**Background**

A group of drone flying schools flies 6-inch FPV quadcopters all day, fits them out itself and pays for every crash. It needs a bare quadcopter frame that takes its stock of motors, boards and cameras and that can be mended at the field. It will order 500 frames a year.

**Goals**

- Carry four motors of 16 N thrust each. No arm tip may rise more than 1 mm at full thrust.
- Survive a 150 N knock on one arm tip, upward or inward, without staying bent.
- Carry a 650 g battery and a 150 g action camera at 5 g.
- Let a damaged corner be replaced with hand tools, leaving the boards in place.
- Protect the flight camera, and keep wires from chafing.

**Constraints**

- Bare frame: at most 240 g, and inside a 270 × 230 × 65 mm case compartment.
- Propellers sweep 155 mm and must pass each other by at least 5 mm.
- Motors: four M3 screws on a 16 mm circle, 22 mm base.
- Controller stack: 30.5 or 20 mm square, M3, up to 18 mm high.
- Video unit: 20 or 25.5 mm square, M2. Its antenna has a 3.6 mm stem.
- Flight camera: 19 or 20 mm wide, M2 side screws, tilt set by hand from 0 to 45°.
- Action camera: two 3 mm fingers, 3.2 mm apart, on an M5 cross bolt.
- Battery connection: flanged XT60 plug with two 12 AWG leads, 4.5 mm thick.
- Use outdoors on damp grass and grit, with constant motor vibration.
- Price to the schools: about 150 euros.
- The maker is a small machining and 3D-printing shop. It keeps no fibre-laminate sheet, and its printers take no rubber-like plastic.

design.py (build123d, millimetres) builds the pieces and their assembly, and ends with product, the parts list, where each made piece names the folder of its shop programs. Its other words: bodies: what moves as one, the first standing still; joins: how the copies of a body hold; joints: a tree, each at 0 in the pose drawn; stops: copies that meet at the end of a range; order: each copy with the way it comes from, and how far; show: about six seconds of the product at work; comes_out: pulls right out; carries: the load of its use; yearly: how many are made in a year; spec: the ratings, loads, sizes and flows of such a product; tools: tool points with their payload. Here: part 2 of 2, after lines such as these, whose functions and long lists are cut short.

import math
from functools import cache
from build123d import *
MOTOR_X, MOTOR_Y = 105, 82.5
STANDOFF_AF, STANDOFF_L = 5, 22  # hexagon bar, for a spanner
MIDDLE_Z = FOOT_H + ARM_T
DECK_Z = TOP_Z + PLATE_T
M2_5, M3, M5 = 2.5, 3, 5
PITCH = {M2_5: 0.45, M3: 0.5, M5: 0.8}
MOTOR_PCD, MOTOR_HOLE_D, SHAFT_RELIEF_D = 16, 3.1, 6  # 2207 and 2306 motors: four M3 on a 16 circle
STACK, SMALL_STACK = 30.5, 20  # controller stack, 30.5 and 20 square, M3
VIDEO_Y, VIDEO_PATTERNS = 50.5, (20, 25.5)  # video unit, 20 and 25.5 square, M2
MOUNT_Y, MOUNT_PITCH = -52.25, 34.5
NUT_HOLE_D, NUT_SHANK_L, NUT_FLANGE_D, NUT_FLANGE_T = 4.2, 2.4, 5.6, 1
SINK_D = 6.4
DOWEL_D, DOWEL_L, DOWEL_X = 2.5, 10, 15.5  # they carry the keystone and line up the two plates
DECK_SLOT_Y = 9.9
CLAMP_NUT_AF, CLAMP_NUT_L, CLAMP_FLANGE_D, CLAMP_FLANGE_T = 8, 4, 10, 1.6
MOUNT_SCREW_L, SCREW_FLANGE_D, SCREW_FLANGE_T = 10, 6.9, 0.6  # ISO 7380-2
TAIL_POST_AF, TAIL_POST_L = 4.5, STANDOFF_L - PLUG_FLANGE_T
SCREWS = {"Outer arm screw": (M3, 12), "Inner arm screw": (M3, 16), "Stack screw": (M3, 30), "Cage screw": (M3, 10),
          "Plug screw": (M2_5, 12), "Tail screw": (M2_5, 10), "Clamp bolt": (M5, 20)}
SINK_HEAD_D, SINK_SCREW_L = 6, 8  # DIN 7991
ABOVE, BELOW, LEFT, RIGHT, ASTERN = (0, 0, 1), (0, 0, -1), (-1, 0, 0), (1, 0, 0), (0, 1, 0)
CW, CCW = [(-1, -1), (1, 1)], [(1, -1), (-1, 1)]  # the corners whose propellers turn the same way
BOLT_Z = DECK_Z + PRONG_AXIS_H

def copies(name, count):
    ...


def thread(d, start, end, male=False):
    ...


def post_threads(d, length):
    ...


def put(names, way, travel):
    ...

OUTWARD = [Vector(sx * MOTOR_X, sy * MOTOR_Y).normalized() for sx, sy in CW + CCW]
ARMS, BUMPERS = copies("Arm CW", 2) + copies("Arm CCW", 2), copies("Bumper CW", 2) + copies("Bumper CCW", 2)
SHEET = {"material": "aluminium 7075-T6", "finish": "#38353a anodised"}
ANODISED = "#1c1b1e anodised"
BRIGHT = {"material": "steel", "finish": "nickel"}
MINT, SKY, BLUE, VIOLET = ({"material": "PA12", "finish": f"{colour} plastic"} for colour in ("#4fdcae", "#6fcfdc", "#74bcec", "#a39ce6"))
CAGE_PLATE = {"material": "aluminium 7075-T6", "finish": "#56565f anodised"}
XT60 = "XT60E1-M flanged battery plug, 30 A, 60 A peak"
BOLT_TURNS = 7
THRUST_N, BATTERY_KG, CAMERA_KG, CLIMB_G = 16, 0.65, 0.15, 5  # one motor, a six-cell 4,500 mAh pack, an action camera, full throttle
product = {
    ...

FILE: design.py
    "pieces": {
        "Bottom plate": {"folder": "bottom_plate", **SHEET},
        "Middle plate": {"folder": "middle_plate", **SHEET},
        "Top plate": {"folder": "top_plate", **SHEET},
        "Keystone": {"folder": "keystone", **SHEET},
        "Arm CW": {"folder": "arm_cw", **SHEET},
        "Arm CCW": {"folder": "arm_ccw", **SHEET},
        "Cage plate left": {"folder": "cage_plate_left", **CAGE_PLATE},
        "Cage plate right": {"folder": "cage_plate_right", **CAGE_PLATE},
        "Standoff": {"folder": "standoff", "material": "aluminium 6061-T6", "finish": ANODISED, "threads": post_threads(M3, STANDOFF_L)},
        "Tail standoff": {"folder": "tail_standoff", "material": "aluminium 6061-T6", "finish": ANODISED, "threads": post_threads(M2_5, TAIL_POST_L)},
        "Damper": {"folder": "damper", "material": "silicone", "finish": "#f2c828 plastic"},
        "Wire cover": {"folder": "wire_cover", "material": "PC", "finish": "clear"},
        "Bumper CW": {"folder": "bumper_cw", **SKY},
        "Bumper CCW": {"folder": "bumper_ccw", **SKY},
        "Nose bumper": {"folder": "nose_bumper", **SKY},
        "Camera mount": {"folder": "camera_mount", **SKY},
        "Tail mount": {"folder": "tail_mount", **VIOLET},
        "Antenna holder": {"folder": "antenna_holder", **MINT},
        "Standoff collar": {"folder": "standoff_collar", **MINT},
        "Foot collar": {"folder": "foot_collar", **BLUE},
        # All screws are grade 12.9, baked after plating, and, but for the clamp bolt, carry a blue locking patch; those through the arms take 0.6 N m, the tail screws 0.1.
        **{name: {"bought": f"ISO7380 M{d}x{length}", **BRIGHT} for name, (d, length) in SCREWS.items()},
        "Dowel": {"bought": f"ISO2338 {DOWEL_D}x{DOWEL_L}", **BRIGHT},
        "Mount screw": {"bought": f"flanged button screw ISO 7380-2 M3 x {MOUNT_SCREW_L}, 12.9", **BRIGHT, "grams": 0.8,
                        "threads": [thread(M3, (0, 0, 0), (0, 0, -MOUNT_SCREW_L), male=True)]},
        "Deck screw": {"bought": "countersunk socket screw DIN 7991 M3 x 8, 12.9", **BRIGHT, "grams": 0.5,
                       "threads": [thread(M3, (0, 0, (M3 - SINK_D) / 2), (0, 0, -SINK_SCREW_L), male=True)]},
        "Press nut": {"bought": "knurled press nut M3", **BRIGHT, "grams": 0.25,
                      "threads": [thread(M3, (0, 0, NUT_FLANGE_T), (0, 0, -NUT_SHANK_L))]},
        "Clamp nut": {"bought": "hexagon flange nut M5", **BRIGHT, "grams": 1.8,
                      "threads": [thread(M5, (0, 0, CLAMP_FLANGE_T), (0, 0, -CLAMP_NUT_L))]},
        "Plug body": {"bought": XT60, "material": "PA6", "finish": "black plastic", "grams": 1.7},
        "Plug pin": {"bought": XT60, "material": "brass", "finish": "gold", "grams": 1.2},
    },
    "bodies": {"frame": ["Bottom plate-1"], "clamp bolt": ["Clamp bolt-1"]},
    "joins": [
        *[[nut, "Middle plate-1", "press"] for nut in copies("Press nut", 8)],
        *[[ring, post, "press"] for ring, post in zip(copies("Standoff collar", 4), copies("Standoff", 4))],
        *[[ring, post, "press"] for ring, post in zip(copies("Foot collar", 2), copies("Standoff", 4)[2:])],
        *[[bumper, arm, "snap"] for bumper, arm in zip(BUMPERS, ARMS)],
        *[[cover, arm, "glue"] for cover, arm in zip(copies("Wire cover", 4), ARMS)],  # double-sided tape
        *[[dowel, "Bottom plate-1", "press"] for dowel in copies("Dowel", 2)],
        ["Dowel-1", "Keystone-1", "press"],
        ["Damper-1", "Cage plate left-1", "snap"],
        ["Damper-2", "Cage plate right-1", "snap"],
        ["Clamp nut-1", "Camera mount-1", "press"],
        *[[pin, "Plug body-1", "press"] for pin in copies("Plug pin", 2)],  # the plug comes with its pins fast in it
    ],
    # The frame is sold without motors, so it has no drives, supply rails or cables; the clamp bolt is all that moves.
    "joints": [{"name": "camera clamp", "type": "screw", "on": "frame", "moves": "clamp bolt", "at": [0, MOUNT_Y, BOLT_Z], "axis": [1, 0, 0],
                "pitch": PITCH[M5], "range": [-360 * BOLT_TURNS, 0], "comes_out": True}],
    # With a camera in the prongs, the bolt goes half a turn past this seat and bends them onto its fingers
    "stops": [{"joint": "camera clamp", "at": 0, "between": ["Clamp bolt-1", "Camera mount-1"]}],
    "order": [
        {"put": ["Bottom plate-1"]},
        put(copies("Dowel", 2), ABOVE, 10),
        put(["Keystone-1"], ABOVE, 15),
        *[put([arm], way, 40) for arm, way in zip(ARMS, OUTWARD)],
        {"group": "middle", "steps": [
            {"put": ["Middle plate-1"]},
            put(copies("Press nut", 8), ABOVE, 10),
            put(["Antenna holder-1"], ASTERN, 15),
            put(copies("Tail standoff", 2), ABOVE, 10),
            put(copies("Tail screw", 2), BELOW, 15)]},
        put(["@middle"], ABOVE, 15),
        put(copies("Outer arm screw", 4), BELOW, 20),
        put(copies("Stack screw", 4), BELOW, 35),
        put(copies("Inner arm screw", 4), BELOW, 25),
        put(copies("Standoff", 4), ABOVE, 25),  # each is run down on its screw by the hexagon, while the driver holds the head
        put(copies("Foot collar", 2), ABOVE, 30),
        put(copies("Standoff collar", 4), ABOVE, 15),
        put(["Tail mount-1"], ABOVE, 25),
        {"group": "left cage", "steps": [{"put": ["Cage plate left-1"]}, put(["Damper-1"], RIGHT, 10)]},
        {"group": "right cage", "steps": [{"put": ["Cage plate right-1"]}, put(["Damper-2"], LEFT, 10)]},
        put(["@left cage"], ABOVE, 35),
        put(["@right cage"], ABOVE, 35),
        put(["Nose bumper-1"], BELOW, 10),
        put(copies("Cage screw", 2), BELOW, 15),
        put(["Plug body-1", *copies("Plug pin", 2)], ABOVE, 25),
        put(["Top plate-1"], ABOVE, 15),
        put(copies("Deck screw", 4) + copies("Plug screw", 2), ABOVE, 20),
        {"group": "mount", "steps": [{"put": ["Camera mount-1"]}, put(["Clamp nut-1"], RIGHT, 10)]},
        put(["@mount"], ABOVE, 10),
        put(copies("Mount screw", 4), ABOVE, 30),
        put(["Clamp bolt-1"], LEFT, 30),
        *[put([bumper], way, 25) for bumper, way in zip(BUMPERS, OUTWARD)],
        put(copies("Wire cover", 4), ABOVE, 10),
    ],
    "show": [{"move": {"camera clamp": -360 * BOLT_TURNS}, "seconds": 3}, {"move": {"camera clamp": 0}, "seconds": 3}],
    "tools": [{"on": "Top plate-1", "at": [0, DECK_SLOT_Y, DECK_Z], "payload_kg": BATTERY_KG}, {"on": "Camera mount-1", "at": [0, MOUNT_Y, BOLT_Z], "payload_kg": CAMERA_KG}],
    "carries": [{"on": [piece], "newtons": round(9.81 * CLIMB_G * kg)} for piece, kg in (("Top plate-1", BATTERY_KG), ("Camera mount-1", CAMERA_KG))],
    "spec": {"size": [238, 206, 57], "grams": 188.2,
             "mates": [*[[arm, f"PCD {MOTOR_PCD}"] for arm in ARMS], ["Middle plate-1", f"holes {STACK}"], *[["Middle plate-1", f"holes {size}"] for size in VIDEO_PATTERNS]],
             "loads": [{"on": arm, "newtons": THRUST_N, "way": list(ABOVE), "at": [sx * MOTOR_X, sy * MOTOR_Y, MIDDLE_Z]} for arm, (sx, sy) in zip(ARMS, CW + CCW)]},
}
